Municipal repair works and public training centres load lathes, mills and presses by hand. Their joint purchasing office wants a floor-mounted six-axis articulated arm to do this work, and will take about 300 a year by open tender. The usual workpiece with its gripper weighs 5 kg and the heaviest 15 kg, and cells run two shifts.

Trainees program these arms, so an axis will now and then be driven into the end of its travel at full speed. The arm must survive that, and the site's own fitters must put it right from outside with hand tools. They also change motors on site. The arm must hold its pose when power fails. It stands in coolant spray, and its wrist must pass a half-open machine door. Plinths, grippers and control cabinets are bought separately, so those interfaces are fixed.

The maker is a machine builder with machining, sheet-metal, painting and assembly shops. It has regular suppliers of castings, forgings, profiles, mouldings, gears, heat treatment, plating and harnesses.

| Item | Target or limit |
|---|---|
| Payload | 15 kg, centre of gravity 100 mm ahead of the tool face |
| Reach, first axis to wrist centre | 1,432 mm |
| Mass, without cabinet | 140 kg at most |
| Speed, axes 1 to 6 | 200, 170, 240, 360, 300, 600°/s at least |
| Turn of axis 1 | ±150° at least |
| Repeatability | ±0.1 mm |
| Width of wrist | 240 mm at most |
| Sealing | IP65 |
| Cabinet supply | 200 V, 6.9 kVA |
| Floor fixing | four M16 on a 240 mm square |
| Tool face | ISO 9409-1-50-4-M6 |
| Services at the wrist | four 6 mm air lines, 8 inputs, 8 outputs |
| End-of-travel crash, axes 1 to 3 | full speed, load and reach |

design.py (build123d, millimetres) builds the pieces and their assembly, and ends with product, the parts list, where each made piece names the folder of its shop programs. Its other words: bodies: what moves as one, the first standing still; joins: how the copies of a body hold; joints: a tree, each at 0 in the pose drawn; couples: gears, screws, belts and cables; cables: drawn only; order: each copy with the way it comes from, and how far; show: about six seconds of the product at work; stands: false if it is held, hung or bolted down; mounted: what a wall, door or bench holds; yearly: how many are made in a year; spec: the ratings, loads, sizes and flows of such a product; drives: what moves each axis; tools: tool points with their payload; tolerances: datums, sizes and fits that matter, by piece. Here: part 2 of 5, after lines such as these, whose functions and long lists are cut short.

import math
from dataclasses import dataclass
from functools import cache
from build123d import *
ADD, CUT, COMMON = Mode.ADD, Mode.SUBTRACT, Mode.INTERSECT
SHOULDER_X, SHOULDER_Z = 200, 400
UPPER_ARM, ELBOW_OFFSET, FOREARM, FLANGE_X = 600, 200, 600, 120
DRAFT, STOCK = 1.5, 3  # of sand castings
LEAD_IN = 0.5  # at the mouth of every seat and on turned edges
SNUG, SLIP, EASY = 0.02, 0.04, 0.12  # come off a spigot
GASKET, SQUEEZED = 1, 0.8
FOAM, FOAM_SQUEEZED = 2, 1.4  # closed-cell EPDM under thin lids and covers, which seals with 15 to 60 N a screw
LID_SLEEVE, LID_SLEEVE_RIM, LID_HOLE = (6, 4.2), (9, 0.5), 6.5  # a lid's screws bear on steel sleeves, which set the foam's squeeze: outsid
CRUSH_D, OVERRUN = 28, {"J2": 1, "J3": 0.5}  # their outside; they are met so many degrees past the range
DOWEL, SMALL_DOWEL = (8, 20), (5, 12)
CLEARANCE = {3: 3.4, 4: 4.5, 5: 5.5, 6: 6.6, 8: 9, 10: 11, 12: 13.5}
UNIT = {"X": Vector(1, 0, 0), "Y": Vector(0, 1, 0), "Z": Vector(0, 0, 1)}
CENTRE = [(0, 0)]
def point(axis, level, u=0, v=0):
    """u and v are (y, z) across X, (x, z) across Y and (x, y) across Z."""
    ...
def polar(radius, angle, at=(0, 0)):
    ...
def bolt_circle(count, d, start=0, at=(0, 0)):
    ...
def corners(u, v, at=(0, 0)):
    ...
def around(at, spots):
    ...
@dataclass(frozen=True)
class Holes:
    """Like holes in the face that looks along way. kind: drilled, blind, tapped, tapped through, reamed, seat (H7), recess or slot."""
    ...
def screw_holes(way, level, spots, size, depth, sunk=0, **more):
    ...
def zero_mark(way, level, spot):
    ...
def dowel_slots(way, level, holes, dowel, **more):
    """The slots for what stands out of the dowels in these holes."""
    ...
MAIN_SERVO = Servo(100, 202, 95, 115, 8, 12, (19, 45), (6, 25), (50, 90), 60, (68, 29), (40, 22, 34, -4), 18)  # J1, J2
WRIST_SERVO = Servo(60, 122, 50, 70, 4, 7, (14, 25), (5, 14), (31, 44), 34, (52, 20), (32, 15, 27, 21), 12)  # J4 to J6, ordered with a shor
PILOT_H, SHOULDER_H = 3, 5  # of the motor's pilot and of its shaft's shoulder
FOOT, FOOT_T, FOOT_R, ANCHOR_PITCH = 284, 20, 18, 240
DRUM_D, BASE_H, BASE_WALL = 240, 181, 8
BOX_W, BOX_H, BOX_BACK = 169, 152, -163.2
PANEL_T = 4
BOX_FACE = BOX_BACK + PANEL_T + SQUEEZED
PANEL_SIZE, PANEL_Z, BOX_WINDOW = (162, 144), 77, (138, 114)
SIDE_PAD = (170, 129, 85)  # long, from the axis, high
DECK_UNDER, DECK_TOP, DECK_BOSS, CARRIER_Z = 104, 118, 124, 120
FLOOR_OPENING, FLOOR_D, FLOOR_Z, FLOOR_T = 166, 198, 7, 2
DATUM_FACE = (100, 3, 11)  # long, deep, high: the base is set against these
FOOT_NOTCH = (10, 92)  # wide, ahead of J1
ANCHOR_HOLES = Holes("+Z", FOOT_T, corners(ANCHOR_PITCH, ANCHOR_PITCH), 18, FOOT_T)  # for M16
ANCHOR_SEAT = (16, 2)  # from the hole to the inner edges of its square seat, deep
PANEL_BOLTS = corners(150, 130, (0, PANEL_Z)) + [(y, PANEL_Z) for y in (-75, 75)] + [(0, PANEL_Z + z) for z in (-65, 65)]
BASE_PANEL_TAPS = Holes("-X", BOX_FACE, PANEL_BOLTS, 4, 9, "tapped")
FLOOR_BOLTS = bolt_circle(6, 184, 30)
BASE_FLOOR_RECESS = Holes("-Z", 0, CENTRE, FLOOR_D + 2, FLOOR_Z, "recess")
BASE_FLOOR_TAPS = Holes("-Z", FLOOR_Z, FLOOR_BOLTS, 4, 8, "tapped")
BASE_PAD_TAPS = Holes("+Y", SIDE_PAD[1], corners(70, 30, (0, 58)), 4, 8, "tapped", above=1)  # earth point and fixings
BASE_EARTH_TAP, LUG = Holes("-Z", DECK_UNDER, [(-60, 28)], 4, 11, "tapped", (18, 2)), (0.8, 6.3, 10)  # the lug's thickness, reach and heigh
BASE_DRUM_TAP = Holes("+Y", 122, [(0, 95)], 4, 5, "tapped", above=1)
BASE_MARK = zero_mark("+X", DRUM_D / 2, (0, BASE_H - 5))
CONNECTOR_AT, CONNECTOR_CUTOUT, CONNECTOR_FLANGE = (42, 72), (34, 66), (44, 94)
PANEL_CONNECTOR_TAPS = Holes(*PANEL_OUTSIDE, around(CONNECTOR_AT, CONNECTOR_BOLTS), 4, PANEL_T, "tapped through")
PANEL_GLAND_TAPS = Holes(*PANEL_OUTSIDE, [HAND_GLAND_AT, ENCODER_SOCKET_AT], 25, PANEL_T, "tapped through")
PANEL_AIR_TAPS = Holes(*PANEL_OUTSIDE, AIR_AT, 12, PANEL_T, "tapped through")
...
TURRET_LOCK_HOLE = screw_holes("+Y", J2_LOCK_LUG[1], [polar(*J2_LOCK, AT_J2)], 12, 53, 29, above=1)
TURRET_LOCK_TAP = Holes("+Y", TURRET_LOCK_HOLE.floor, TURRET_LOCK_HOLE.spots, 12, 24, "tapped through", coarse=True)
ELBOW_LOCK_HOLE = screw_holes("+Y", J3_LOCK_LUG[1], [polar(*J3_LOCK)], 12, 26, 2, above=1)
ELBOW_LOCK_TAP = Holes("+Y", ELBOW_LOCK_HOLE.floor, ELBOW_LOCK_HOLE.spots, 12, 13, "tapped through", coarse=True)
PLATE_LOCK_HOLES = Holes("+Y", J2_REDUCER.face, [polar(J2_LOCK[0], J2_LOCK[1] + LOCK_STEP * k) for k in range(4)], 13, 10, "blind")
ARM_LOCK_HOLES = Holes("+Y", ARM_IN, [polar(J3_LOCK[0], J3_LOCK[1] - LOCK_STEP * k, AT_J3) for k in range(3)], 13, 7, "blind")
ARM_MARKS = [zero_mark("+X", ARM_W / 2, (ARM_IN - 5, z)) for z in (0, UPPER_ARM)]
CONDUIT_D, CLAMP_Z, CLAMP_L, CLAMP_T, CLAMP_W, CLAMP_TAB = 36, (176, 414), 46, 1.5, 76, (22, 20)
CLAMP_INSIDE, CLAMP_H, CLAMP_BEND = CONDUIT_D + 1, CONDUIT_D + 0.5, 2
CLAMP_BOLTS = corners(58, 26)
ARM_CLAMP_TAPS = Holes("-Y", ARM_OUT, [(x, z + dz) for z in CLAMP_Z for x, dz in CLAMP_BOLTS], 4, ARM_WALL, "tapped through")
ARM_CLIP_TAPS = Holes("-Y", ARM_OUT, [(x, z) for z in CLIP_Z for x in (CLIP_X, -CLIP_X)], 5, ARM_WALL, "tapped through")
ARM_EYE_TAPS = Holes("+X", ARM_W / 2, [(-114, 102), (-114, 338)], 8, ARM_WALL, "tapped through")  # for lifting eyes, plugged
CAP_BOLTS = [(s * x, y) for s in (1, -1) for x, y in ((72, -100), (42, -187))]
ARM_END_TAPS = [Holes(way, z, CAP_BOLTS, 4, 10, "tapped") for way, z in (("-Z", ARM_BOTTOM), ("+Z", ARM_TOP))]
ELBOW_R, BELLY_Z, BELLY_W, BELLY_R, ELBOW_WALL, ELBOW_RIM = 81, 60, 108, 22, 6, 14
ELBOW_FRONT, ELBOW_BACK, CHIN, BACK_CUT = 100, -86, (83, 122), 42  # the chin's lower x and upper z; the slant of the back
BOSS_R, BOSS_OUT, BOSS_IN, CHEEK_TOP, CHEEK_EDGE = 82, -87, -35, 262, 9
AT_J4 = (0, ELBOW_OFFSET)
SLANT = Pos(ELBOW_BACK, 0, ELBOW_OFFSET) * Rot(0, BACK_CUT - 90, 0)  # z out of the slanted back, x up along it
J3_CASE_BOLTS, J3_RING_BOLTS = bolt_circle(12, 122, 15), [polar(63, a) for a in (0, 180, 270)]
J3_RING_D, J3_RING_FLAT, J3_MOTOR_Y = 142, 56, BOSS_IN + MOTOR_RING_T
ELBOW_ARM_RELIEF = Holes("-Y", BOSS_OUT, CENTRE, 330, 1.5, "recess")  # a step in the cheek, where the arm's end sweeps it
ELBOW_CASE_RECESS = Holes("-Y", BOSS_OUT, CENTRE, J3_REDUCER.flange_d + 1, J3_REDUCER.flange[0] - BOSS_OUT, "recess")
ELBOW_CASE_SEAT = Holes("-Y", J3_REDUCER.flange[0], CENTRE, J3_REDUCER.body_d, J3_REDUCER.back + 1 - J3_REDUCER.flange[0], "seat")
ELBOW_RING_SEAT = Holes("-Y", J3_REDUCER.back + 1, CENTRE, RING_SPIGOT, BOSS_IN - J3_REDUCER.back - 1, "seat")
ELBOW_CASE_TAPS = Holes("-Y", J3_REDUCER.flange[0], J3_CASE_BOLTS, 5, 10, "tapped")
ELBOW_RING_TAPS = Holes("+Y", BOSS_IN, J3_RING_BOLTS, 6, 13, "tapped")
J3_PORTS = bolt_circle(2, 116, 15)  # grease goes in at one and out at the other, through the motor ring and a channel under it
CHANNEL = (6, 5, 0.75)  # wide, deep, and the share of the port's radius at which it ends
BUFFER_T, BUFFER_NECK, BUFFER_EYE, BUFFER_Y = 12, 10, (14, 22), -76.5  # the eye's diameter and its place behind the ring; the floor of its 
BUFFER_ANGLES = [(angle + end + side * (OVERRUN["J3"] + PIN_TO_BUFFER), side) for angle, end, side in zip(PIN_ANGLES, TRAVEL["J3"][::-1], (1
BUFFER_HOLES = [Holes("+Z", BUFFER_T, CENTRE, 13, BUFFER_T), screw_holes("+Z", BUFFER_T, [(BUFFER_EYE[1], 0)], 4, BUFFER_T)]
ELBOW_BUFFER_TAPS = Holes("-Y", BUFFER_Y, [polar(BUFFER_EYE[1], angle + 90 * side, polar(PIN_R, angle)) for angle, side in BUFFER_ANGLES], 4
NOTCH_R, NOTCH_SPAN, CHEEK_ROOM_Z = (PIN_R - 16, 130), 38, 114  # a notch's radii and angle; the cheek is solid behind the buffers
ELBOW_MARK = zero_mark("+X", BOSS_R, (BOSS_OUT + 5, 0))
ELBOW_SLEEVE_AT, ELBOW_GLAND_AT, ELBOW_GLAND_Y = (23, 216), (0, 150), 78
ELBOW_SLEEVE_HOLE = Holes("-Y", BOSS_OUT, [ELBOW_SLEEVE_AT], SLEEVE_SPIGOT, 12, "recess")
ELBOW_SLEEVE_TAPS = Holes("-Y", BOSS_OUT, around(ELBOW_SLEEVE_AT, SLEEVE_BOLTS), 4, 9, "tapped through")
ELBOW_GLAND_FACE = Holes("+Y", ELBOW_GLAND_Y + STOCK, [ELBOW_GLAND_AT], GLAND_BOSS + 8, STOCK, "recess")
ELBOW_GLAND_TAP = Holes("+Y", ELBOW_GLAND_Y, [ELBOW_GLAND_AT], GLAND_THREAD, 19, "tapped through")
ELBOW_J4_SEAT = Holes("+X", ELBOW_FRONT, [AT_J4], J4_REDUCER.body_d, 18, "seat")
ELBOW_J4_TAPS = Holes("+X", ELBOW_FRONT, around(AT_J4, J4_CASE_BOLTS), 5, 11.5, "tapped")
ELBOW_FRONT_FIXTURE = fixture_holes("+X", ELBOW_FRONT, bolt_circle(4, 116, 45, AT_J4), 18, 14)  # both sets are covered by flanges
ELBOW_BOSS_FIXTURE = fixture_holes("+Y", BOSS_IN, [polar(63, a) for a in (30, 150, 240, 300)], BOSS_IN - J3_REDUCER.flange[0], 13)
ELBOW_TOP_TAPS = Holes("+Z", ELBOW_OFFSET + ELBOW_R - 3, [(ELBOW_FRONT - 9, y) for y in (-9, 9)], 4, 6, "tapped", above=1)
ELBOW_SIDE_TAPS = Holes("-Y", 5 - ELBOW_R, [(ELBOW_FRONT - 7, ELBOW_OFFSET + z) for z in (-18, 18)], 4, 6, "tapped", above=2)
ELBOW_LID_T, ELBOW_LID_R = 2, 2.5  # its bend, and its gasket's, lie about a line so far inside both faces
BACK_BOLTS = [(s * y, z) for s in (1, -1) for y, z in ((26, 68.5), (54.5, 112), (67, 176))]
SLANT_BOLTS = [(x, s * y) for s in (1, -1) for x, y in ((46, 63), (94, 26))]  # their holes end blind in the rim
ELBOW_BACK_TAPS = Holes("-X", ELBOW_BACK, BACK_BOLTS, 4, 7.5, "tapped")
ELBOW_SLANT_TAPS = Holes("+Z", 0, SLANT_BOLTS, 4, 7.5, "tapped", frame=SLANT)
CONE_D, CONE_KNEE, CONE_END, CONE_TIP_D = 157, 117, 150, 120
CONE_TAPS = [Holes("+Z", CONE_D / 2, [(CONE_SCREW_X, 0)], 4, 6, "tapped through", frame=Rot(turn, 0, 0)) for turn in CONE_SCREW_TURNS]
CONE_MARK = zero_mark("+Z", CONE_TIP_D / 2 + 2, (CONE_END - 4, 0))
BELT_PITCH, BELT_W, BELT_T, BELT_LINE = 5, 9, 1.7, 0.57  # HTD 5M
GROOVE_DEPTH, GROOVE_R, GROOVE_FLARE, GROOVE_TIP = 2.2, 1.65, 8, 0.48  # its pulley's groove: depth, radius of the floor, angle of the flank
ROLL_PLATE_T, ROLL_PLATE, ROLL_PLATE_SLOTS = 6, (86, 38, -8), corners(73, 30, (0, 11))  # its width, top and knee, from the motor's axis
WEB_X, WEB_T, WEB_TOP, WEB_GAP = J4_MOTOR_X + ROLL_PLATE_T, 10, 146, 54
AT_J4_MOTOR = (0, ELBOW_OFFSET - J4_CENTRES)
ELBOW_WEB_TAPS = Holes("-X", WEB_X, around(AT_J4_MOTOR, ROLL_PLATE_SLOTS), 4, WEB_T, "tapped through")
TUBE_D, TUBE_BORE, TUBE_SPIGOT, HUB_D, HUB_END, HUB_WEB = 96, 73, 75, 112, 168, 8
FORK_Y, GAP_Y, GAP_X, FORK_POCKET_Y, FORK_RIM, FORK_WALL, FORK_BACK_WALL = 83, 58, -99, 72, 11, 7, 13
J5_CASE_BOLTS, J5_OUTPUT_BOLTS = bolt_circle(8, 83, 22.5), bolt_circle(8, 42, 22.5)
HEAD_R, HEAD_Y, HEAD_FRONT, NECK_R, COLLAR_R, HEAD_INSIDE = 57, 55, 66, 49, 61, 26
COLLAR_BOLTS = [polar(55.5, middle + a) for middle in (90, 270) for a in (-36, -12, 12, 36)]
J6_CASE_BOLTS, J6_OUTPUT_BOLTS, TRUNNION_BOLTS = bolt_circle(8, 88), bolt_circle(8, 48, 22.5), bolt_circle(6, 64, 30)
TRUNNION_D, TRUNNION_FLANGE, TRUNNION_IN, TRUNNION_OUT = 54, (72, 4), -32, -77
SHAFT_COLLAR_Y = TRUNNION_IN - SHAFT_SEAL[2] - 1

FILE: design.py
COLLAR_HOLES = screw_holes("+X", J6_REDUCER.flange[0], COLLAR_BOLTS, 4, J6_REDUCER.flange[0] - HEAD_FRONT)
COLLAR_TAPS = Holes("+X", J6_REDUCER.flange[0], J6_CASE_BOLTS, 4, 9, "tapped")
TRUNNION_HOLES = screw_holes("-Y", -HEAD_Y - TRUNNION_FLANGE[1], TRUNNION_BOLTS, 4, TRUNNION_FLANGE[1])
BEARING_CAP_HOLES = screw_holes("-Y", -J5_REDUCER.back, J5_CASE_BOLTS, 4, J5_REDUCER.back - FORK_POCKET_Y)
SHAFT_END, SHAFT_KEY_Y = -(FORK_POCKET_Y + WRIST_SERVO.shaft[1]), -87
SHAFT_SEAT = (TRUNNION_OUT + 0.5, SHAFT_COLLAR_Y)
SHAFT_TAP = Holes("-Y", SHAFT_END, CENTRE, 4, 10, "tapped")
FLANGE_D, FLANGE_HOLE = 72, 20
FLANGE_PILOT, FLANGE_CIRCLE, FLANGE_RECESS = (63, 6), 50, (31.5, 6)  # the face is ISO 9409-1-50-4-M6: 63 h8 and 31.5 H7
FLANGE_T = FLANGE_X - J6_REDUCER.face
FLANGE_HOLES = screw_holes("+X", FLANGE_X, J6_OUTPUT_BOLTS, 4, FLANGE_T, 4.5)
FLANGE_TAPS = Holes("+X", FLANGE_X, bolt_circle(4, FLANGE_CIRCLE, 45), 6, FLANGE_T, "tapped through")
FLANGE_PIN_HOLE = Holes("+X", FLANGE_X, [polar(FLANGE_CIRCLE / 2, 90)], 6, FLANGE_T, "seat")
FLANGE_DOWEL_HOLE = Holes("+X", FLANGE_X, [polar(24, 270)], SMALL_DOWEL[0], FLANGE_T, "seat")
FLANGE_DOWEL_GRIP = Holes("-X", J6_REDUCER.face, FLANGE_DOWEL_HOLE.spots, SMALL_DOWEL[0], 7)  # what the dowel fills of it
J6_OUTPUT_SLOT = dowel_slots("+X", J6_REDUCER.face, FLANGE_DOWEL_GRIP, SMALL_DOWEL)
FLANGE_MARK = zero_mark("+Z", FLANGE_D / 2, (J6_REDUCER.face + 0.5, 0))


# ================================================================ sketches and features
def outline(points, radii=None):
    """A closed outline; radii rounds the corners that it names by their number."""
    with BuildSketch() as sketch:
        Polygon(*points, align=None)
        for k, radius in (radii or {}).items():
            fillet(sketch.vertices().sort_by_distance((*points[k], 0))[0], radius)
    return sketch.sketch


def oblong(width, height, radius, at=(0, 0)):
    with BuildSketch() as sketch:
        with Locations(at):
            RectangleRounded(width, height, radius) if radius else Rectangle(width, height)
    return sketch.sketch


def disc(d, at=(0, 0)):
    with BuildSketch() as sketch:
        with Locations(at):
            Circle(d / 2)
    return sketch.sketch


def pierced(shape, spots, d, *windows):
    with BuildSketch() as sketch:
        add(shape)
        with Locations(*spots):
            Circle(d / 2, mode=CUT)
        for window in windows:
            add(window, mode=CUT)
    return sketch.sketch


def tangent(spot, centre, radius, side):
    """Where a line from spot touches a circle."""
    away = math.degrees(math.atan2(spot[1] - centre[1], spot[0] - centre[0]))
    return polar(radius, away + side * math.degrees(math.acos(radius / math.dist(spot, centre))), centre)


def prism(sketch, axis, start, end, mode=ADD, taper=0, frame=Location()):
    """Extrudes the sketch along an axis, from one level to another."""
    plane = {"X": Plane.YZ.offset(start), "Y": Plane.XZ.offset(-start), "Z": Plane.XY.offset(start)}[axis]
    way = (frame * Pos(UNIT[axis] * (end - start))).position - frame.position
    faces = [frame * plane.location * face for face in sketch.faces()]
    faces = [face if face.normal_at().dot(way) > 0 else -face for face in faces]
    return extrude(faces, abs(end - start), taper=taper, mode=mode)


def drafted(sketch, axis, low, high, mode=ADD, parting=0):
    """Extrudes both ways from the parting, with draft."""
    halves = [prism(sketch, axis, parting, end, Mode.PRIVATE, DRAFT) for end in (low, high)]
    return add(halves[0].fuse(halves[1]), mode=mode)


def turned(profile, axis="Z", at=(0, 0), mode=ADD, radii=None):
    """Revolves a profile of (radius, level) about an axis."""
    origin, radial = point(axis, 0, *at), UNIT["Y" if axis == "X" else "X"]
    plane = Plane(origin, radial, radial.cross(UNIT[axis]))
    return revolve(plane * outline(profile, radii).face(), Axis(origin, UNIT[axis]), mode=mode)


def tube(d, bore, start, end):
    return [(bore / 2, start), (d / 2, start), (d / 2, end), (bore / 2, end)]


def stepped(outside, inside=0):
    """A profile from steps: (level, diameter, level, diameter, ..., level), and a bore or its steps the same way."""
    inside = inside if isinstance(inside, tuple) else (outside[0], inside, outside[-1])
    side = lambda s: [(s[k] / 2, s[k + j]) for k in range(1, len(s), 2) for j in (-1, 1)]
    return side(outside) + side(inside)[::-1]


def broken(profile, size=LEAD_IN):
    """The profile with its square outside corners chamfered."""
    ring = [Vector(p) for p in profile]
    hand = sum(a.cross(b).Z for a, b in zip(ring, ring[1:] + ring[:1]))
    out = []
    for a, b, c in zip(ring[-1:] + ring, ring, ring[1:] + ring[:1]):
        back, on = a - b, c - b
        if b.X > 0 and abs(back.dot(on)) < 1e-6 and on.cross(back).Z * hand > 0 and min(back.length, on.length) > 2.1 * size:
            out += [b + back.normalized() * size, b + on.normalized() * size]
        else:
            out.append(b)
    return [(p.X, p.Y) for p in out]


def slot_outlines(holes):
    sketches = []
    for u, v in holes.spots:
        with BuildSketch() as sketch:
            with Locations((u, v)):
                SlotCenterToCenter(2, holes.d + SNUG, rotation=math.degrees(math.atan2(v - holes.about[1], u - holes.about[0])))
        sketches.append(sketch.sketch)
    return sketches


def drill(*groups):
    for holes in groups:
        if holes.kind == "slot":
            for slot in slot_outlines(holes):
                prism(slot, holes.way[1], holes.level, holes.floor, CUT)
        else:
            tool = turned(holes.profile(), mode=Mode.PRIVATE).solid()
            add([tool.moved(place) for place in holes.places], mode=CUT)


def face_off(way, level, frame=Location()):
    """Machines away all that stands beyond a face."""
    prism(oblong(2000, 2000, 0), way[1], level, level + int(way[0] + "500"), CUT, frame=frame)


def inside_corners(part):
    """The edges where two faces meet in a hollow corner."""
    def hollow(edge):
        middle = edge @ 0.5
        normals = [face.normal_at(middle) for face in part.faces() if edge in face.edges()]
        return normals[0].get_angle(normals[-1]) > 15 and part.solid().is_inside(middle + (normals[0] - normals[-1]).normalized() * 0.3)

    return part.edges().filter_by(hollow)


def key_outline(width, length, at):
    """A key or slot with round ends, lying along u."""
    with BuildSketch() as sketch:
        with Locations(at):
            SlotOverall(length, width)
    return sketch.sketch


def groove_between(a, b, width):
    """A slot with round ends about two points."""
    with BuildSketch() as sketch:
        SlotCenterPoint(((a[0] + b[0]) / 2, (a[1] + b[1]) / 2), b, width)
    return sketch.sketch


def keyed_bore(d, key):
    """A bore with its keyway to DIN 6885, toward +u."""
    with BuildSketch() as sketch:
        Circle(d / 2)
        Rectangle(keyway_reach(d, key), key, align=(Align.MIN, Align.CENTER))
    return sketch.sketch


def keyway_reach(d, key):
    return d / 2 + key / 2 - 0.2


def involute(module, teeth, backlash):
    """One flank as (radius, angle from the tooth's middle), from base or root circle to tip."""
    pitch, unwound = module * teeth / 2, lambda a: math.tan(a) - a
    base, root, tip = pitch * math.cos(math.radians(20)), pitch - 1.25 * module, pitch + 1.02 * module
    half = (math.pi * module / 2 - backlash) / (2 * pitch) + unwound(math.radians(20))
    radii = [max(base, root) + (tip - max(base, root)) * k / 4 for k in range(5)]
    return [(r, math.degrees(half - unwound(math.acos(base / r)))) for r in radii]


def tooth_gaps(teeth):
    """The gaps of a spur gear that has a tooth on +x."""
    flank, root, half = involute(MODULE, teeth, BACKLASH), MODULE * (teeth / 2 - 1.25), 180 / teeth
    with BuildSketch() as gap:
        with BuildLine():
            sides = [[polar(r, half + side * (half - a)) for r, a in flank] for side in (-1, 1)]
            floor = [polar(root, half + side * (half - flank[0][1])) for side in (-1, 1)] if flank[0][0] > root else []
            Spline(sides[0])
            Spline(sides[1])
            Polyline(sides[0][0], *floor, sides[1][0])
            Polyline(sides[0][-1], polar(flank[-1][0] + MODULE, half), sides[1][-1])
        make_face()
    with BuildSketch() as gaps:
        with PolarLocations(0, teeth):
            add(gap.sketch)
    return gaps.sketch


# ================================================================ base
@cache
def base_casting():
    """The outside of the base as it is cast, parted under the foot."""
    spread = lambda height: (height + STOCK) * math.tan(math.radians(DRAFT))
    with BuildPart() as casting:
        prism(disc(DRUM_D + 2 * spread(BASE_H)), "Z", -STOCK, BASE_H + STOCK, taper=DRAFT)
        back = BOX_FACE - 1.5 - spread(BOX_H)
        box = prism(oblong(-2 * (back + 100), BOX_W + spread(BOX_H), 4, (-100, 0)), "Z", -STOCK, BOX_H, Mode.PRIVATE, DRAFT).solid()
        pad = prism(oblong(SIDE_PAD[0], 2 * (SIDE_PAD[1] + 1 - 80), 42, (-8, 80)), "Z", -STOCK, SIDE_PAD[2], Mode.PRIVATE, DRAFT).solid()
        add([box, pad.fillet(4, pad.edges().group_by(Axis.Z)[-1])])
        prism(oblong(FOOT + 1, FOOT + 1, FOOT_R), "Z", -STOCK, FOOT_T, taper=DRAFT)
        fillet(casting.faces().filter_by(Plane.XY).filter_by_position(Axis.Z, FOOT_T - 0.1, FOOT_T + 0.1).edges().filter_by(
            lambda e: e.geom_type == GeomType.CIRCLE and e.radius > 100), 5)
        fillet(inside_corners(casting.part), 3)
    return casting.part


@cache
def base_room():
    """What the core leaves free: the cable room, the connector box and the reducer's well, with the walls round the J1 stop."""
    r = DRUM_D / 2 - BASE_WALL
    rooms = [(0, -STOCK), (FLOOR_OPENING / 2, -STOCK), (FLOOR_OPENING / 2, FOOT_T), (r + 4, FOOT_T), (r + 2, DECK_UNDER),
             (GUARD_BORE / 2 + 2, DECK_UNDER), (GUARD_BORE / 2 + 2, DECK_BOSS + STOCK), (68, DECK_BOSS + STOCK), (74, DECK_TOP),
             (r + 1, DECK_TOP), (r, 155), (WELL_MOUTH / 2, 165), (WELL_MOUTH / 2, BASE_H + STOCK), (0, BASE_H + STOCK)]
    with BuildPart() as room:
        prism(oblong(*BOX_WINDOW, 10, (0, PANEL_Z + 1)), "X", BOX_FACE - 10, -70)
        turned(tube(DRUM_D + 3, 0, DECK_UNDER - 1, BASE_H), mode=CUT)
        prism(oblong(2 * FINGER_T + 2 * FINGER_WALL, FINGER_FOOT[0] + 2 * FINGER_WALL + 1, FINGER_CORNER + FINGER_WALL, (FINGER_X + FINGER_T / 2 - 0.5, 0)), "Z",
              FINGER_FLOOR - FINGER_WALL, BOX_H, CUT)
        for side in (1, -1):
            prism(oblong(*FINGER_BLOCK, (FINGER_BLOCK_AT[0], side * FINGER_BLOCK_AT[1])), "Z", DECK_UNDER - 1, BOX_H, CUT)
        for spot in FINGER_BOLTS:
            turned(tube(22, 0, FINGER_FLOOR - BASE_FINGER_TAPS.drilled_depth - FINGER_WALL - 1, FINGER_FLOOR), at=spot, mode=CUT, radii={1: 6})
        turned(rooms, radii={3: 6, 4: 6, 8: 4, 9: 6})
        prism(disc(20, BASE_DRUM_TAP.spots[0]), "Y", r - 3, DRUM_D / 2, CUT)
    return room.part


def datum_faces():
    long, deep, _ = DATUM_FACE
    return [oblong(*size, 8, at) for size, at in (((40, long), (FOOT / 2 + 20 - deep, 0)), ((long, 40), (0, FOOT / 2 + 20 - deep)), ((long, 40), (0, deep - 20 - FOOT / 2)))]


def anchor_seats():
    size = 60
    return [oblong(size, size, 8.5, spot) for spot in corners(*2 * [ANCHOR_PITCH - 2 * ANCHOR_SEAT[0] + size])]


def finger_plan(play=0):
    """The foot of the J1 stop; with play, its pocket."""
    return oblong(FINGER_T + 2 * play, FINGER_FOOT[0] + 2 * play, FINGER_CORNER + play, (FINGER_X, 0))


FINGER_PLAY = 0.4
FOOT_NOTCH_ENDS = [(FOOT_NOTCH[1], FOOT / 2 - DATUM_FACE[1] + FOOT_NOTCH[0] * k) for k in (1.5, 0.5)]


def make_base():
    with BuildPart() as base:
        add(base_casting())
        add(base_room(), mode=CUT)
        face_off("-Z", 0)
        face_off("+Z", BASE_H)
        face_off("-X", BOX_FACE)
        for notch in datum_faces():
            prism(notch, "Z", 0, DATUM_FACE[2], CUT)
        prism(groove_between(*FOOT_NOTCH_ENDS, FOOT_NOTCH[0]), "Z", 0, FOOT_T, CUT)
        for seat in anchor_seats():
            prism(seat, "Z", FOOT_T - ANCHOR_SEAT[1], FOOT_T, CUT)
        prism(finger_plan(FINGER_PLAY), "Z", FINGER_FLOOR, BASE_H, CUT)
        drill(BASE_FLOOR_RECESS, BASE_FLOOR_TAPS, BASE_DECK_FACE, BASE_CARRIER_SEAT, BASE_GUARD_RECESS, BASE_SEAL_SEAT, BASE_CARRIER_HOLES, BASE_FINGER_TAPS,
              BASE_DRAIN_TAP, BASE_DRAIN_WAY, BASE_EARTH_TAP, ANCHOR_HOLES, BASE_PANEL_TAPS, BASE_PAD_TAPS, BASE_DRUM_TAP, BASE_MARK)
    return base.part


def floor_plate_outline():
    return pierced(disc(FLOOR_D), FLOOR_BOLTS, LID_HOLE)


def make_floor_plate():
    with BuildPart() as plate:
        prism(floor_plate_outline(), "Z", 0, FLOOR_T)
    return plate.part


def floor_gasket_outline():
    return pierced(disc(FLOOR_D), FLOOR_BOLTS, LID_HOLE, disc(FLOOR_OPENING))


def make_floor_gasket():
    with BuildPart() as gasket:
        prism(floor_gasket_outline(), "Z", 0, FOAM)
    return gasket.part


def panel_outline():
    return pierced(oblong(*PANEL_SIZE, 8, (0, PANEL_Z)), PANEL_BOLTS, CLEARANCE[4], oblong(*CONNECTOR_CUTOUT, 3, CONNECTOR_AT))


def make_base_panel():
    with BuildPart() as panel:
        prism(panel_outline(), "X", BOX_BACK, BOX_BACK + PANEL_T)
        drill(PANEL_CONNECTOR_TAPS, PANEL_GLAND_TAPS, PANEL_AIR_TAPS, PANEL_BOARD_TAPS)
    return panel.part


def panel_gasket_outline():
    return pierced(oblong(*PANEL_SIZE, 8, (0, PANEL_Z)), PANEL_BOLTS, CLEARANCE[4], oblong(*BOX_WINDOW, 10, (0, PANEL_Z + 1)))


def make_panel_gasket():
    with BuildPart() as gasket:
        prism(panel_gasket_outline(), "Z", 0, GASKET)
    return gasket.part


def make_battery_board():  # keeps the encoders' turn counts while the cabinet is off
    with BuildPart() as board:
        prism(pierced(pierced(oblong(*BOARD_SIZE, 0), BOARD_BOLTS, 3.2), HOLDER_PEGS, HOLDER_PEG_D), "Z", 0, BOARD_T)
    return board.part


# ================================================================ J1
GUARD_PROFILE = broken(stepped((GUARD_Z - GUARD_FLANGE[1], GUARD_FLANGE[0], GUARD_Z, GUARD_D - SLIP, GUARD_TOP), GUARD_BORE), 1)
WHEEL_TIP = MODULE * (WHEEL_TEETH + 2) / 2
WHEEL_PROFILE = broken([(WHEEL_BORE / 2, GEAR_Z), (WHEEL_TIP, GEAR_Z), (WHEEL_TIP, GEAR_Z + WHEEL_W), (WHEEL_RIM / 2, GEAR_Z + WHEEL_W),
                        (WHEEL_RIM / 2 - 8, GEAR_Z + WHEEL_WEB), (WHEEL_BORE / 2, GEAR_Z + WHEEL_WEB)])
PINION_PROFILE = broken(stepped((GEAR_Z, MODULE * (PINION_TEETH + 2), GEAR_Z + PINION_W, PINION_HUB, MOTOR_Z - SHOULDER_H), MAIN_SERVO.shaft[0]))


def make_guard_tube():  # keeps the harness out of the gears and their grease
    with BuildPart() as guard:
        turned(GUARD_PROFILE)
    return guard.part


def guard_gasket_outline():
    return pierced(disc(GUARD_FLANGE[0] - 1), CENTRE, GUARD_D + 1)


def make_guard_gasket():  # seals the tube's flange against the reducer, and keeps the tube from turning
    with BuildPart() as gasket:
        prism(guard_gasket_outline(), "Z", 0, GASKET)
    return gasket.part


def finger_outline(longer=0):
    foot, (root, tip) = FINGER_FOOT[0] / 2 + longer, FINGER_WIDTHS
    half = [(foot, FINGER_FLOOR), (foot, FINGER_ROOT), (root / 2, FINGER_ROOT), (tip / 2, FINGER_TOP)]
    return outline(both_sides(half), {2: 5, 3: 2, 4: 2, 5: 5})


def make_stop_finger():
    inner = FINGER_X + FINGER_T / 2
    with BuildPart() as finger:
        prism(finger_outline(1), "X", inner - FINGER_T, inner)
        prism(finger_plan(), "Z", FINGER_FLOOR, FINGER_TOP, COMMON)
        prism(outline([(inner - FINGER_CHAMFER, FINGER_TOP), (inner, FINGER_TOP), (inner, FINGER_TOP - FINGER_CHAMFER)]), "Y", -FINGER_T, FINGER_T, CUT)
        drill(FINGER_HOLES)
    return finger.part


def make_centre_gear():
    with BuildPart() as gear:
        turned(WHEEL_PROFILE)
        prism(tooth_gaps(WHEEL_TEETH), "Z", GEAR_Z, GEAR_Z + WHEEL_W, CUT)
        drill(WHEEL_HOLES)
    return gear.part


def make_pinion():
    with BuildPart() as pinion:
        turned(PINION_PROFILE)
        prism(tooth_gaps(PINION_TEETH), "Z", GEAR_Z, GEAR_Z + PINION_W, CUT)
        prism(keyed_bore(MAIN_SERVO.shaft[0], MAIN_SERVO.key[0]), "Z", GEAR_Z, MOTOR_Z, CUT)
        drill(PINION_TAP)
    return pinion.part


def lobed_outline():
    """The plan of gear case and turret: the drum, and the lobe that carries the J1 motor."""
    corner = (LOBE_W / 2, LOBE_Y)
    touch = tangent(corner, (0, 0), DRUM_D / 2, -1)
    with BuildSketch() as sketch:
        with BuildLine():
            Polyline(touch, corner, (-corner[0], corner[1]), (-touch[0], touch[1]))
            ThreePointArc((-touch[0], touch[1]), (0, -DRUM_D / 2), touch)
        make_face()
        fillet(sketch.vertices().group_by(Axis.Y)[-1], LOBE_R)
    return sketch.sketch


def ring_outline(plan, corner=BOSS_CORNER):
    """The plan with the boss that carries the zero mark of J1 and meets its stop."""
    tip, wide = MARK_BOSS
    with BuildSketch() as sketch:
        add(plan)
        add(oblong(tip, wide, 1, (tip / 2, 0)))
        fillet(sketch.vertices().filter_by(lambda v: 0 < v.X < DRUM_D / 2 and abs(v.Y) < wide), corner)
    return sketch.sketch

def make_gear_case():
    with BuildPart() as lobe:
        prism(lobed_outline(), "Z", RING_Z, LOBE_UNDER)
        turned([(0, LOBE_UNDER - LOBE_BLEND - 2), (DRUM_D / 2 - 2, LOBE_UNDER - LOBE_BLEND - 2), (DRUM_D / 2 + LOBE_BLEND, LOBE_UNDER), (0, LOBE_UNDER)], mode=COMMON)
    with BuildPart() as case:
        prism(ring_outline(disc(DRUM_D)), "Z", RING_Z, LOBE_UNDER)
        add(lobe.part)
        prism(ring_outline(lobed_outline()), "Z", LOBE_UNDER, RING_TOP)
        drill(RING_GEAR_ROOM, RING_PINION_ROOM, RING_CASE_SEAT, RING_CASE_HOLES, RING_CASE_SLOT, RING_TURRET_HOLES, RING_LOBE_HOLES, RING_DOWEL_HOLES, RING_LOBE_TAPS,
              RING_SIDE_TAPS, RING_MARK)
    return case.part


# ================================================================ turret
def roof(sunk):  # the fall is the draft
    """Cuts off all that lies over the sloping back, which falls a little to both sides of the parting."""
    ridge, fall = -BACK.position.Y, 300 * math.tan(math.radians(DRAFT))
    over = [(ridge - 300, -sunk - fall), (ridge, -sunk), (ridge + 300, -sunk - fall), (ridge + 300, 300), (ridge - 300, 300)]
    prism(outline(over), "X", -400, 400, CUT, frame=BACK)


def trunk(wall, sunk):
    """The turret's neck: round like the drum at the back, and flaring forward under the shoulder."""
    r, under = DRUM_D / 2 - TURRET_INSET - wall, RING_TOP + 2
    sides = outline([(-400, TURRET_RIGHT + wall), (0, TURRET_RIGHT + wall), (0, TURRET_LEFT - wall), (-400, TURRET_LEFT - wall)])
    with BuildPart() as rear:
        turned(tube(2 * r, 0, under, 520))
        prism(sides, "Z", 0, 600, COMMON)
        roof(sunk)
        fillet(rear.edges().filter_by(GeomType.ELLIPSE), 32 - wall)
    with BuildPart() as neck:
        turned([(0, under), (r, under), (r, 288 + wall), (300, 340 + wall), (300, 520), (0, 520)], radii={2: 24 + wall})
        prism(Pos(400, 0) * sides, "Z", 0, 600, COMMON)
        face_off("+X", SHOULDER_X - 10)
        face_off("+X", LID_TO_J2, BACK)
        roof(sunk)
        add(rear.part)
    return neck.part


def j2_stop_body(grown=0):
    return groove_between(J2_STOP_AT, polar(J2_STOP_TAIL, J2_STOP_ANGLE, J2_STOP_AT), J2_STOP_BODY + 2 * grown)


def j2_stop_pocket():
    """It fits the stop's body, and leaves the rings room to spread."""
    with BuildSketch() as sketch:
        add(j2_stop_body(0.2))
        with Locations(polar(J2_STOP_R - 22.5, J2_STOP_ANGLE, AT_J2)):
            RectangleRounded(39, 72, 14, rotation=J2_STOP_ANGLE)
    return sketch.sketch


@cache
def turret_casting():
    """The outside of the turret as it is cast, parted along its middle plane."""
    slope, under = math.tan(math.radians(DRAFT)), RING_TOP - STOCK - 3
    top = MOTOR_Z - 0.5
    section = [(-130, under + 130 * slope), (0, under), (180, under + 180 * slope), (180, top - 2.8), (TURRET_LEFT - 1, top), (TURRET_LEFT - 1, top + 16),
               (TURRET_RIGHT + 1, top + 16), (TURRET_RIGHT + 1, top - 3), (-130, top - 3 - 60 * slope)]
    with BuildPart() as flange:
        prism(lobed_outline(), "Z", under, top + 6)
        prism(outline(section, {4: 9, 7: 9}), "X", -200, 300, COMMON)
    with BuildPart() as drum:
        drafted(disc(SHOULDER_D, AT_J2), "Y", SHOULDER_RIGHT - STOCK, SHOULDER_LEFT + STOCK)
        fillet(drum.faces().sort_by(Axis.Y)[-1].edges(), SHOULDER_EDGE)
    with BuildPart() as casting:
        add(trunk(0, 0))
        sides = casting.faces().filter_by(Plane.XZ)
        fillet(sides.edges().filter_by(lambda e: e.center().Z > RING_TOP + 3 and math.dist((e.center().X, e.center().Z), AT_J2) > SHOULDER_D / 2), TURRET_EDGE)
        add(flange.part)
        prism(oblong(MAIN_SERVO.square + 10, 28, 3, (0, MOTOR_Z - 8)), "Y", TURRET_LEFT - 2, MOTOR_Y + MAIN_SERVO.square / 2 + 2, taper=DRAFT)
        add(drum.part)
        drafted(oblong(20, MARK_PAD[1], 3, (SHOULDER_X + MARK_PAD[2] - 10, SHOULDER_Z)), "Y", -MARK_PAD[0] / 2, MARK_PAD[0] / 2)
        drafted(groove_between(polar(85, J2_LOCK[1], AT_J2), polar(*J2_LOCK, AT_J2), LOCK_LUG_W), "Y", *J2_LOCK_LUG)
        prism(j2_stop_body(J2_STOP_LUG + 2), "Y", 0, TURRET_RIGHT - 1, taper=DRAFT)
        prism(disc(SLEEVE_FLANGE[0] + 6, TURRET_SLEEVE_AT), "Y", TURRET_RIGHT + 1, TURRET_SLEEVE_Y - 2, taper=10)
        fillet(casting.edges().filter_by(GeomType.CIRCLE).filter_by(lambda e: (e.arc_center - point("Y", TURRET_RIGHT, *TURRET_SLEEVE_AT)).length < 0.1), 3)
    return casting.part


@cache
def turret_room():
    """The cable room, with the lid's window and the way down to J1."""
    with BuildPart() as room:
        add(trunk(TURRET_WALL, BACK_WALL))
        face_off("-Z", TURRET_FLOOR)
        prism(disc(SHOULDER_D - 2, AT_J2), "Y", -100, 100, CUT)
        for x, y in RING_BOLTS:
            if TURRET_RIGHT < y < TURRET_LEFT:
                turned(tube(28, 0, RING_TOP, MOTOR_Z), at=(x, y), mode=CUT)
        for d, deep, slope, at in ((*J2_STOP_PAD, polar(PLATE_R + 8, J2_STOP_ANGLE, AT_J2)), (30, TURRET_STOP_TAP.drilled_depth + 6, 0, J2_STOP_AT)):
            prism(disc(d, at), "Y", TURRET_RIGHT, J2_STOP_Y + deep, CUT, slope)
        wide, thick, high, run_out = FEED_PAD
        feed = around((TURRET_RIGHT + TURRET_WALL, TURRET_FLOOR), [(0, 0), (thick, 0), (thick, high), (0, run_out)])
        prism(outline(feed), "X", TURRET_SLEEVE_AT[0] - wide / 2, TURRET_SLEEVE_AT[0] + wide / 2, CUT)
        prism(oblong(*LID_WINDOW, 16), "Z", -BACK_WALL - 6, 2, frame=BACK)
        turned(tube(GUARD_D + 6, 0, RING_TOP - 2 * STOCK - 1, TURRET_FLOOR + 1))
    return room.part


@cache
def shoulder_room():
    """The grease room in the shoulder drum, with stock in its seats."""
    case, ring, wide = J2_REDUCER.body_d / 2 - STOCK, RING_SPIGOT / 2 - STOCK, SHOULDER_D / 2 - 9
    right, left, mouth = SHOULDER_RIGHT - STOCK, SHOULDER_LEFT + STOCK, J2_REDUCER.flange_d / 2 - STOCK
    with BuildPart() as room:
        turned([(0, right), (mouth, right), (mouth, J2_REDUCER.flange[0] - STOCK), (case, J2_REDUCER.flange[0] - STOCK), (case, -34), (wide, -26),
                (wide, 32), (ring, 40), (ring, left), (0, left)], "Y", AT_J2, radii={5: 6, 6: 6})
    return room.part


def motor_pad():
    return oblong(MAIN_SERVO.square + 12, MAIN_SERVO.square + 6, 0, (0, MOTOR_Y))


def lid_recess():
    return oblong(LID_SIZE[0] + 2, LID_SIZE[1] + 2, LID_R + 1)


def make_turret():
    with BuildPart() as turret:
        add(turret_casting())
        add([turret_room(), shoulder_room()], mode=CUT)
        face_off("-Z", RING_TOP)
        prism(disc(SHOULDER_D + 2, AT_J2), "Y", SHOULDER_LEFT, SHOULDER_LEFT + STOCK, CUT)
        prism(disc(SHOULDER_D + 2, AT_J2), "Y", SHOULDER_RIGHT, SHOULDER_RIGHT - STOCK, CUT)
        prism(motor_pad(), "Z", MOTOR_Z, MOTOR_Z + 10, CUT)
        prism(lid_recess(), "Z", -LID_SUNK, 2, CUT, frame=BACK)
        prism(j2_stop_pocket(), "Y", J2_STOP_Y, TURRET_RIGHT - 2, CUT)
        drill(TURRET_RING_TAPS, TURRET_DOWEL_HOLE, TURRET_DOWEL_SLOT, TURRET_SEAL_SEAT, TURRET_PINION_HOLE, TURRET_MOTOR_SEAT, TURRET_MOTOR_TAPS, TURRET_PLUG_TAP,
              TURRET_GREASE_WAY, TURRET_CASE_RECESS, TURRET_CASE_SEAT, TURRET_CASE_TAPS, TURRET_RING_RECESS, TURRET_RING_SEAT, TURRET_RING_FIXING, TURRET_VENT_WAY,
              TURRET_DRAIN_TAP, TURRET_GLAND_TAPS, TURRET_SLEEVE_FACE, TURRET_SLEEVE_HOLE, TURRET_SLEEVE_TAPS, TURRET_STOP_TAP, TURRET_MARK_TAPS, TURRET_MARK,
              TURRET_EYE_TAP, TURRET_LID_TAPS, TURRET_LOCK_HOLE, TURRET_LOCK_TAP)
    return turret.part


def j2_stop_outline():
    with BuildSketch() as sketch:
        add([j2_stop_body(), *(disc(CRUSH_D, at) for at in J2_STOP_RINGS)])
        fillet(sketch.vertices().filter_by(lambda v: abs(math.dist((v.X, v.Y), J2_STOP_AT) - J2_STOP_BODY / 2) < 0.01
                                           and any(abs(math.dist((v.X, v.Y), at) - CRUSH_D / 2) < 0.01 for at in J2_STOP_RINGS)), 2)
    return sketch.sketch


def make_shoulder_stop():
    with BuildPart() as stop:
        prism(j2_stop_outline(), "Y", J2_STOP_HOLE.level, J2_STOP_Y)
        drill(J2_STOP_HOLE, J2_STOP_BORES)
    return stop.part


def turret_lid_outline():
    return pierced(oblong(*LID_SIZE, LID_R), LID_BOLTS, LID_HOLE)


def make_turret_lid():
    with BuildPart() as lid:
        prism(turret_lid_outline(), "Z", 0, LID_T)
    return lid.part


def lid_gasket_outline():
    return pierced(oblong(*LID_SIZE, LID_R), LID_BOLTS, LID_HOLE, oblong(*LID_WINDOW, 16))


def make_lid_gasket():
    with BuildPart() as gasket:
        prism(lid_gasket_outline(), "Z", 0, FOAM)
    return gasket.part


def motor_ring_profile(d):
    """A motor's adapter ring, its motor face at z = 0: pilot bore, seat of the input seal, and a spigot."""
    seal, under = -PILOT_H - 1, -MOTOR_RING_T - 3
    return broken(stepped((under, RING_SPIGOT - SNUG, -MOTOR_RING_T, d, 0), (under, INPUT_D + 4, seal - INPUT_SEAL[2], INPUT_SEAL[1], seal, MAIN_SERVO.pilot, 0)))


J2_RING_PROFILE, J3_RING_PROFILE = motor_ring_profile(J2_RING_D), motor_ring_profile(J3_RING_D)
MOTOR_RING_TAPS = Holes("+Z", 0, MAIN_SERVO.bolts, 8, MOTOR_RING_T, "tapped through")
J2_RING_HOLES = screw_holes("+Z", 0, J2_RING_BOLTS, 6, MOTOR_RING_T, 5)
J3_RING_HOLES = screw_holes("+Z", 0, [(x, -z) for x, z in J3_RING_BOLTS], 6, MOTOR_RING_T, 5)
J2_RING_PORT = Holes("+Z", 0, [(J2_VENT[0], -J2_VENT[1])], 8, MOTOR_RING_T, "tapped through")
J3_RING_PORTS = Holes("+Z", 0, [(x, -z) for x, z in J3_PORTS], 8, MOTOR_RING_T, "tapped through")


def make_shoulder_motor_ring():
    with BuildPart() as ring:
        turned(J2_RING_PROFILE)
        drill(MOTOR_RING_TAPS, J2_RING_HOLES, J2_RING_PORT)
    return ring.part


def make_elbow_motor_ring():
    with BuildPart() as ring:
        turned(J3_RING_PROFILE)
        face_off("-Y", -J3_RING_FLAT)
        drill(MOTOR_RING_TAPS, J3_RING_HOLES, J3_RING_PORTS)
    return ring.part


SLEEVE_THREAD = (36, 14)  # M36 x 1.5 for the conduit's fitting
SLEEVE_TAP = Holes("+Z", SLEEVE_L, CENTRE, SLEEVE_THREAD[0], SLEEVE_THREAD[1] + 2.5, "tapped through")
SLEEVE_PROFILE = broken(stepped((-3, SLEEVE_SPIGOT - 0.2, 0, SLEEVE_FLANGE[0], SLEEVE_FLANGE[1], SLEEVE_D, SLEEVE_L),
                                (-3, SLEEVE_BORE, SLEEVE_L - SLEEVE_TAP.depth - 4.5, SLEEVE_TAP.drill_d, SLEEVE_L)))
SLEEVE_HOLES = screw_holes("+Z", SLEEVE_FLANGE[1], SLEEVE_BOLTS, 4, SLEEVE_FLANGE[1])


def make_conduit_sleeve():
    with BuildPart() as sleeve:
        turned(SLEEVE_PROFILE)
        drill(SLEEVE_HOLES, SLEEVE_TAP)
    return sleeve.part


def sleeve_gasket_outline():
    return pierced(disc(SLEEVE_FLANGE[0]), SLEEVE_BOLTS, CLEARANCE[4], disc(SLEEVE_SPIGOT + 0.5))


def make_sleeve_gasket():
    with BuildPart() as gasket:
        prism(sleeve_gasket_outline(), "Z", 0, GASKET)
    return gasket.part


# ================================================================ upper arm
def shoulder_plate_outline():
    with BuildSketch() as sketch:
        Circle(PLATE_R)
        Rectangle(3 * PLATE_R, 2 * PLATE_R, align=(Align.CENTER, Align.MAX), mode=CUT)
        Circle(PLATE_LOWER_R)
        Rectangle(ARM_W, 3 * PLATE_R, mode=COMMON)
        fillet(sketch.vertices(), 6)
    return sketch.sketch


def make_shoulder_plate():
    with BuildPart() as plate:
        prism(shoulder_plate_outline(), "Y", ARM_IN, J2_REDUCER.face)
        drill(PLATE_BORE, PLATE_OUTPUT_TAPS, PLATE_OUTPUT_SLOT, PLATE_ARM_HOLES, PLATE_DOWEL_HOLE, PLATE_DOWEL_SLOT, PLATE_LOCK_HOLES)
    return plate.part


ARM_CORNERS = [(ARM_W / 2, ARM_IN), (ARM_W / 2, ARM_KNEE), (ARM_OUTER_W / 2, ARM_OUT)]
ARM_SLANT = Vector(ARM_CORNERS[2]) - Vector(ARM_CORNERS[1])


def on_slant(along, deep):
    """A point of the arm's section, measured along its front slant from the slot's middle, and inward."""
    way = ARM_SLANT.normalized()
    spot = Vector(ARM_CORNERS[1]) + way * (SLOT_AT + along) + Vector(way.Y, -way.X) * deep
    return spot.X, spot.Y


def both_sides(half):
    return half + [(-x, y) for x, y in half[::-1]]


def slot_points(play):
    """The T-slot with the recess of its cover strip; with play, the strip that fills it."""
    (mouth, lip, wide, deep), (strip, thick) = T_SLOT, STRIP
    half = [(strip / 2 - 3 * play, 0), (strip / 2 - 3 * play, thick), (mouth / 2 - play, thick), (mouth / 2 - play, thick + lip + play),
            (wide / 2 - play, thick + lip + play), (wide / 2 - play, thick + lip + (1.7 if play else deep))]
    hollow = [(1.4, half[-1][1]), (1.4, thick)] if play else []
    return both_sides(half + hollow)[::-1]


def arm_section(stock=0):
    """The extrusion: a closed hexagon with a thick wall toward the joints, which is faced, and a T-slot in each slant. Its inside is"""
    side = [(ARM_W / 2, ARM_IN + stock), ARM_CORNERS[1]] + [on_slant(*p) for p in slot_points(0)] + ARM_CORNERS[2:]
    x, y, hump = ARM_W / 2 - ARM_WALL, ARM_IN - ARM_INNER_WALL, STRIP[1] + T_SLOT[1] + T_SLOT[3] + 5
    room = [(x - 4, y), (x, y - 4), (x, ARM_KNEE + 2), on_slant(-14, ARM_WALL), on_slant(-8, hump), on_slant(8, hump), on_slant(15, ARM_WALL),
            on_slant(31, ARM_WALL), (ARM_OUTER_W / 2 - 5, ARM_OUT + 15), (ARM_OUTER_W / 2 - 11, ARM_OUT + ARM_WALL)]
    return both_sides(side), both_sides(room)


def make_upper_arm():
    skin, room = arm_section()
    with BuildPart() as arm:
        with BuildSketch(Plane.XY.offset(ARM_BOTTOM)):
            add(outline(skin))
            add(outline(room), mode=CUT)
        extrude(amount=ARM_TOP - ARM_BOTTOM, dir=(0, 0, 1))
        drill(ARM_J2_TAPS, ARM_DOWEL_HOLES, ARM_J3_SEAT, ARM_J3_HOLES, ARM_J3_SLOTS, ARM_NUT_RING_HOLES, ARM_STOP_TAPS, ARM_LOCK_HOLES, ARM_CLAMP_TAPS, ARM_CLIP_TAPS, ARM_EYE_TAPS,
              *ARM_END_TAPS, *ARM_MARKS)
    return arm.part


def nut_ring_outline():
    return pierced(disc(NUT_RING[0]), CENTRE, NUT_RING[1])


def make_nut_ring():  # steel threads inside the arm for the screws of the J3 output
    with BuildPart() as ring:
        prism(nut_ring_outline(), "Y", NUT_RING_Y - NUT_RING[2], NUT_RING_Y)
        drill(*NUT_RING_TAPS)
    return ring.part


def make_slot_cover():
    with BuildPart() as strip:
        prism(outline(slot_points(STRIP_PLAY)), "Z", 0, STRIP_L)
    return strip.part


def end_cap_outline():
    return pierced(outline(both_sides(ARM_CORNERS), dict.fromkeys(range(6), 2)), CAP_BOLTS, CLEARANCE[4])


def make_end_cap():
    with BuildPart() as cap:
        prism(end_cap_outline(), "Z", 0, CAP_T)
    return cap.part


CLAMP_HOLES = screw_holes("+Z", CLAMP_T, CLAMP_BOLTS, 4, CLAMP_T)


def clamp_tongue():
    return oblong(CLAMP_TAB[0], 2 * CLAMP_TAB[1], 3, (0, CLAMP_L / 2))


def make_conduit_clamp():
    """A hat that guides the conduit, with a tongue for a cable tie."""
    r, h, t, foot = CLAMP_INSIDE / 2, CLAMP_H, CLAMP_T, CLAMP_W / 2
    half = [(r + t, h + t), (r + t, t), (foot, t), (foot, 0), (r, 0), (r, h)]
    section = half + [(-u, v) for u, v in half[::-1]]
    radii = {k: CLAMP_BEND + t for k in (0, 4, 7, 11)} | {k: CLAMP_BEND for k in (1, 5, 6, 10)}
    with BuildPart() as clamp:
        prism(outline(section, radii), "Y", -CLAMP_L / 2, CLAMP_L / 2)
        prism(clamp_tongue(), "Z", h, h + t)
        drill(CLAMP_HOLES)
    return clamp.part


# ================================================================ elbow
def egg(wall=0):
    """The elbow's cross-section: round about J4, and narrowing to the belly."""
    corner = (BELLY_W / 2, BELLY_Z)
    touch = tangent(corner, AT_J4, ELBOW_R, 1)
    with BuildSketch() as sketch:
        with BuildLine():
            Polyline(touch, corner, (-corner[0], corner[1]), (-touch[0], touch[1]))
            ThreePointArc((-touch[0], touch[1]), (0, ELBOW_OFFSET + ELBOW_R), touch)
        make_face()
        fillet(sketch.vertices().group_by(Axis.Y)[0], BELLY_R)
        if wall:
            offset(amount=-wall)
    return sketch.sketch


def elbow_side(back, front, chin):
    """The elbow's body from the side, with its back, front and chin moved inward by so much."""
    cut, lean = math.radians(BACK_CUT), (ELBOW_FRONT - CHIN[0]) / (CHIN[1] - BELLY_Z)
    x, knee, nose = ELBOW_BACK + back, ELBOW_OFFSET - back * math.tan(cut / 2), ELBOW_FRONT - front
    low = CHIN[0] - chin
    return outline([(x, 40), (low - 20 * lean, 40), (nose, BELLY_Z + (nose - low) / lean), (nose, 300), (x + (300 - knee) * math.tan(cut), 300), (x, knee)])


def cheek_outline():
    """The cheek that joins the J3 boss to the body and carries the conduit."""
    front, back = (66, CHEEK_TOP - 3), (-72, 186)
    ahead, behind = tangent(front, (0, 0), BOSS_R, -1), tangent(back, (0, 0), BOSS_R, 1)
    with BuildSketch() as sketch:
        with BuildLine():
            FilletPolyline(ahead, front, (-7, CHEEK_TOP), back, behind, radius=16)
            ThreePointArc(behind, (0, -BOSS_R), ahead)
        make_face()
    return sketch.sketch


@cache
def elbow_casting():
    """The outside of the elbow as it is cast, parted across the forearm through J3."""
    with BuildPart() as cheek:
        drafted(oblong(BOSS_IN - BOSS_OUT + 8, 400, 0, ((BOSS_IN + BOSS_OUT) / 2, 100)), "X", -90, 90)
        prism(cheek_outline(), "Y", -100, 0, COMMON)
        fillet(cheek.edges().filter_by(lambda e: e.bounding_box().max.Y < BOSS_OUT and e.bounding_box().size.X > 0.1), CHEEK_EDGE)
    with BuildPart() as casting:
        drafted(egg(), "X", -100, 110)
        prism(elbow_side(-STOCK, -STOCK, 0), "Y", -100, 100, COMMON)
        chin = casting.faces().filter_by(Plane.YZ, reverse=True).filter_by(GeomType.PLANE).sort_by(Axis.X)[-1]
        fillet(chin.edges().sort_by(Axis.Z)[:-1], 4)
        add(cheek.part)
        turned([(0, 60), (GLAND_BOSS / 2 + 4, 60), (GLAND_BOSS / 2, ELBOW_GLAND_Y + 2), (0, ELBOW_GLAND_Y + 2)], "Y", ELBOW_GLAND_AT)
        drafted(oblong(J3_LOCK_LUG[1] - J3_LOCK_LUG[0], 46, 4, (sum(J3_LOCK_LUG) / 2, 7 - J3_LOCK[0])), "X", -LOCK_LUG_W / 2, LOCK_LUG_W / 2)
    return casting.part


def web_outline():
    """It spans the belly, with a gap for the pulley and the belt."""
    with BuildSketch() as sketch:
        Rectangle(4 * ELBOW_R, 2 * WEB_TOP)
        add(groove_between(AT_J4_MOTOR, AT_J4, WEB_GAP), mode=CUT)
    return sketch.sketch


WEB_FACE = (ROLL_PLATE[0] + 6, 90, 20, (0, AT_J4_MOTOR[1] + 12))  # what the cutter sweeps


@cache
def elbow_room():
    """The room of the J4 drive, open at the back and toward the reducer, with the motor's web."""
    with BuildPart() as room:
        drafted(egg(ELBOW_WALL), "X", -90, 100)
        prism(elbow_side(12, 17, ELBOW_WALL + 1), "Y", -100, 100, COMMON)
        prism(disc(2 * BOSS_R - 8), "Y", -100, BOSS_IN, CUT)
        prism(outline([(-60, CHEEK_ROOM_Z), (62, CHEEK_ROOM_Z), (54, CHEEK_TOP - 12), (4, CHEEK_TOP - 10), (-56, 182)], dict.fromkeys(range(5), 10)), "Y", BOSS_OUT + 9, -30)
        prism(egg(ELBOW_RIM + 2), "X", ELBOW_BACK - STOCK - 1, 0)
        prism(web_outline(), "X", WEB_X - STOCK, WEB_X + WEB_T, CUT)
        turned(tube(J4_REDUCER.body_d - 2 * STOCK, 0, 70, ELBOW_FRONT + STOCK), "X", AT_J4)
    return room.part


@cache
def boss_room():
    case, mouth, ring = (d - 2 * STOCK for d in (J3_REDUCER.body_d, J3_REDUCER.flange_d, RING_SPIGOT))
    with BuildPart() as room:
        turned(stepped((BOSS_OUT - 5, mouth, J3_REDUCER.flange[0] - STOCK, case, ELBOW_RING_SEAT.level - STOCK, ring, BOSS_IN + 5)), "Y")
    return room.part


def boss_face():
    return oblong(2 * BOSS_R + 36, 2 * BOSS_R - 14, 12, (0, J3_RING_FLAT + 1 - (BOSS_R - 7)))

def stop_notches():
    """Two notches in the cheek: each has room for the pin and the ring, and a slot that fits the buffer's eye."""
    notches, behind = [], math.degrees((CRUSH_D / 2 + 1) / PIN_R)
    for (angle, side), eye in zip(BUFFER_ANGLES, ELBOW_BUFFER_TAPS.spots):
        ends = [angle + side * behind, angle + side * (behind - NOTCH_SPAN)]
        with BuildSketch() as notch:
            add(outline([polar(r, a) for a, radii in zip(ends, (NOTCH_R, NOTCH_R[::-1])) for r in radii][::-side], dict.fromkeys(range(4), 6)))
            add(groove_between(polar(PIN_R, angle), eye, BUFFER_EYE[0] + 0.3))
        notches.append(notch.sketch)
    return notches


def buffer_outline():
    eye, back = BUFFER_EYE
    with BuildSketch() as sketch:
        add([disc(CRUSH_D), oblong(back, BUFFER_NECK, 0, (back / 2, 0)), disc(eye, (back, 0))])
        fillet(sketch.vertices().filter_by(lambda v: abs(abs(v.Y) - BUFFER_NECK / 2) < 0.01), 2)
    return sketch.sketch


def make_stop_buffer():
    with BuildPart() as buffer:
        prism(buffer_outline(), "Z", 0, BUFFER_T)
        drill(*BUFFER_HOLES)
    return buffer.part


CHANNELS = [((x, z), (CHANNEL[2] * x, CHANNEL[2] * z)) for x, z in J3_PORTS]


def make_elbow():
    with BuildPart() as elbow:
        add(elbow_casting())
        add([elbow_room(), boss_room()], mode=CUT)
        face_off("+X", ELBOW_FRONT)
        face_off("-X", ELBOW_BACK)
        face_off("+Z", 0, SLANT)
        face_off("-Y", BOSS_OUT)
        prism(boss_face(), "Y", BOSS_IN, 0, CUT)
        for notch in stop_notches():
            prism(notch, "Y", BOSS_OUT, BUFFER_Y, CUT)
        prism(oblong(*WEB_FACE), "X", WEB_X - STOCK, WEB_X, CUT)
        for ends in CHANNELS:
            prism(groove_between(*ends, CHANNEL[0]), "Y", BOSS_IN, BOSS_IN - CHANNEL[1], CUT)
        drill(ELBOW_ARM_RELIEF, ELBOW_CASE_RECESS, ELBOW_CASE_SEAT, ELBOW_RING_SEAT, ELBOW_CASE_TAPS, ELBOW_RING_TAPS, ELBOW_SLEEVE_HOLE, ELBOW_SLEEVE_TAPS,
              ELBOW_GLAND_FACE, ELBOW_GLAND_TAP, ELBOW_J4_SEAT, ELBOW_J4_TAPS, ELBOW_TOP_TAPS, ELBOW_MARK, ELBOW_BACK_TAPS, ELBOW_SLANT_TAPS,
              ELBOW_SIDE_TAPS, ELBOW_BUFFER_TAPS, ELBOW_WEB_TAPS, ELBOW_LOCK_HOLE, ELBOW_LOCK_TAP, *ELBOW_FRONT_FIXTURE, *ELBOW_BOSS_FIXTURE)
    return elbow.part


LID_KNEE = ELBOW_LID_R * math.tan(math.radians(BACK_CUT / 2))  # from the back's edge to where the lid's bend begins
ELBOW_LID, ELBOW_GASKET = (FOAM_SQUEEZED, ELBOW_LID_T), ((FOAM_SQUEEZED - FOAM) / 2, FOAM)
LID_HALF = 77  # the lid's half width at its bend
LID_PEAK = (ELBOW_R - 2) / math.cos(math.radians(BACK_CUT))


def lid_lower():
    low = BELLY_Z + 3
    return pierced(outline([(LID_HALF, ELBOW_OFFSET - LID_KNEE), (LID_HALF, ELBOW_OFFSET - 16), (BELLY_W / 2 - 2, low), (2 - BELLY_W / 2, low), (-LID_HALF, ELBOW_OFFSET - 16),
                            (-LID_HALF, ELBOW_OFFSET - LID_KNEE)], {1: 60, 2: BELLY_R - 2, 3: BELLY_R - 2, 4: 60}), BACK_BOLTS, LID_HOLE)


def lid_upper():
    with BuildSketch() as sketch:
        with Locations((LID_KNEE, 0)):
            Ellipse(LID_PEAK - LID_KNEE, LID_HALF)
            Rectangle(2 * LID_PEAK, 2 * LID_PEAK, align=(Align.MAX, Align.CENTER), mode=CUT)
    return pierced(sketch.sketch, SLANT_BOLTS, LID_HOLE)


def back_sheet_flat(lift, thick, k):
    """The flat of the elbow's lid or gasket, and where its bend's middle lies; k places the neutral fibre."""
    allowance = math.radians(BACK_CUT) * (ELBOW_LID_R + lift + k * thick)
    line = ELBOW_OFFSET - LID_KNEE + allowance / 2
    with BuildSketch() as flat:
        add([lid_lower(), oblong(2 * LID_HALF, allowance, 0, (0, line)), Pos(0, line + allowance / 2 - LID_KNEE) * Rot(0, 0, 90) * lid_upper()])
    return flat.sketch, line


def make_back_sheet(lift, thick):
    """The elbow's lid, or the gasket under it: a sheet with one bend, so far off the back."""
    with BuildPart() as sheet:
        prism(lid_lower(), "X", ELBOW_BACK - lift - thick, ELBOW_BACK - lift)
        prism(lid_upper(), "Z", lift, lift + thick, frame=SLANT)
        knee = Plane.XY.offset(ELBOW_OFFSET - LID_KNEE) * oblong(thick, 2 * LID_HALF, 0, (ELBOW_BACK - lift - thick / 2, 0)).face()
        revolve(knee, Axis((ELBOW_BACK + ELBOW_LID_R, 0, ELBOW_OFFSET - LID_KNEE), (0, 1, 0)), BACK_CUT)
    return sheet.part


CONE_PROFILE = broken([(CONE_D / 2, ELBOW_FRONT), (CONE_D / 2, CONE_KNEE - 4), (CONE_D / 2 - 1.5, CONE_KNEE + 3), (CONE_TIP_D / 2, CONE_END)]
                      + stepped((ELBOW_FRONT, J4_REDUCER.flange_d + EASY, CONE_KNEE - 1, J4_NOSE_D + 2, J4_REDUCER.face - 2, HUB_D + 1, CONE_END))[5::-1])


def make_cone():
    with BuildPart() as cone:
        turned(CONE_PROFILE, "X")
        drill(*CONE_TAPS, CONE_MARK)
    return cone.part


# ================================================================ belt stages
def tip_d(teeth):
    return teeth * BELT_PITCH / math.pi - 2 * BELT_LINE


def groove_side(teeth, off=0):
    """One side of the groove on +x, so far off its wall: the floor's middle, the foot and the head of the flank, and where the rounding meets the rim."""
    rim, flank = tip_d(teeth) / 2, Vector(polar(1, GROOVE_FLARE))
    out, floor = Vector(-flank.Y, flank.X), Vector(rim - GROOVE_DEPTH + GROOVE_R, 0)
    beside = floor + out * (GROOVE_R + GROOVE_TIP)
    rounding = beside + flank * (math.sqrt((rim - GROOVE_TIP) ** 2 - beside.dot(out) ** 2) - beside.dot(flank))
    spots = (floor - Vector(GROOVE_R - off, 0), floor + out * (GROOVE_R - off), rounding - out * (GROOVE_TIP + off), rounding.normalized() * (rim + off))
    return [(spot.X, spot.Y) for spot in spots]
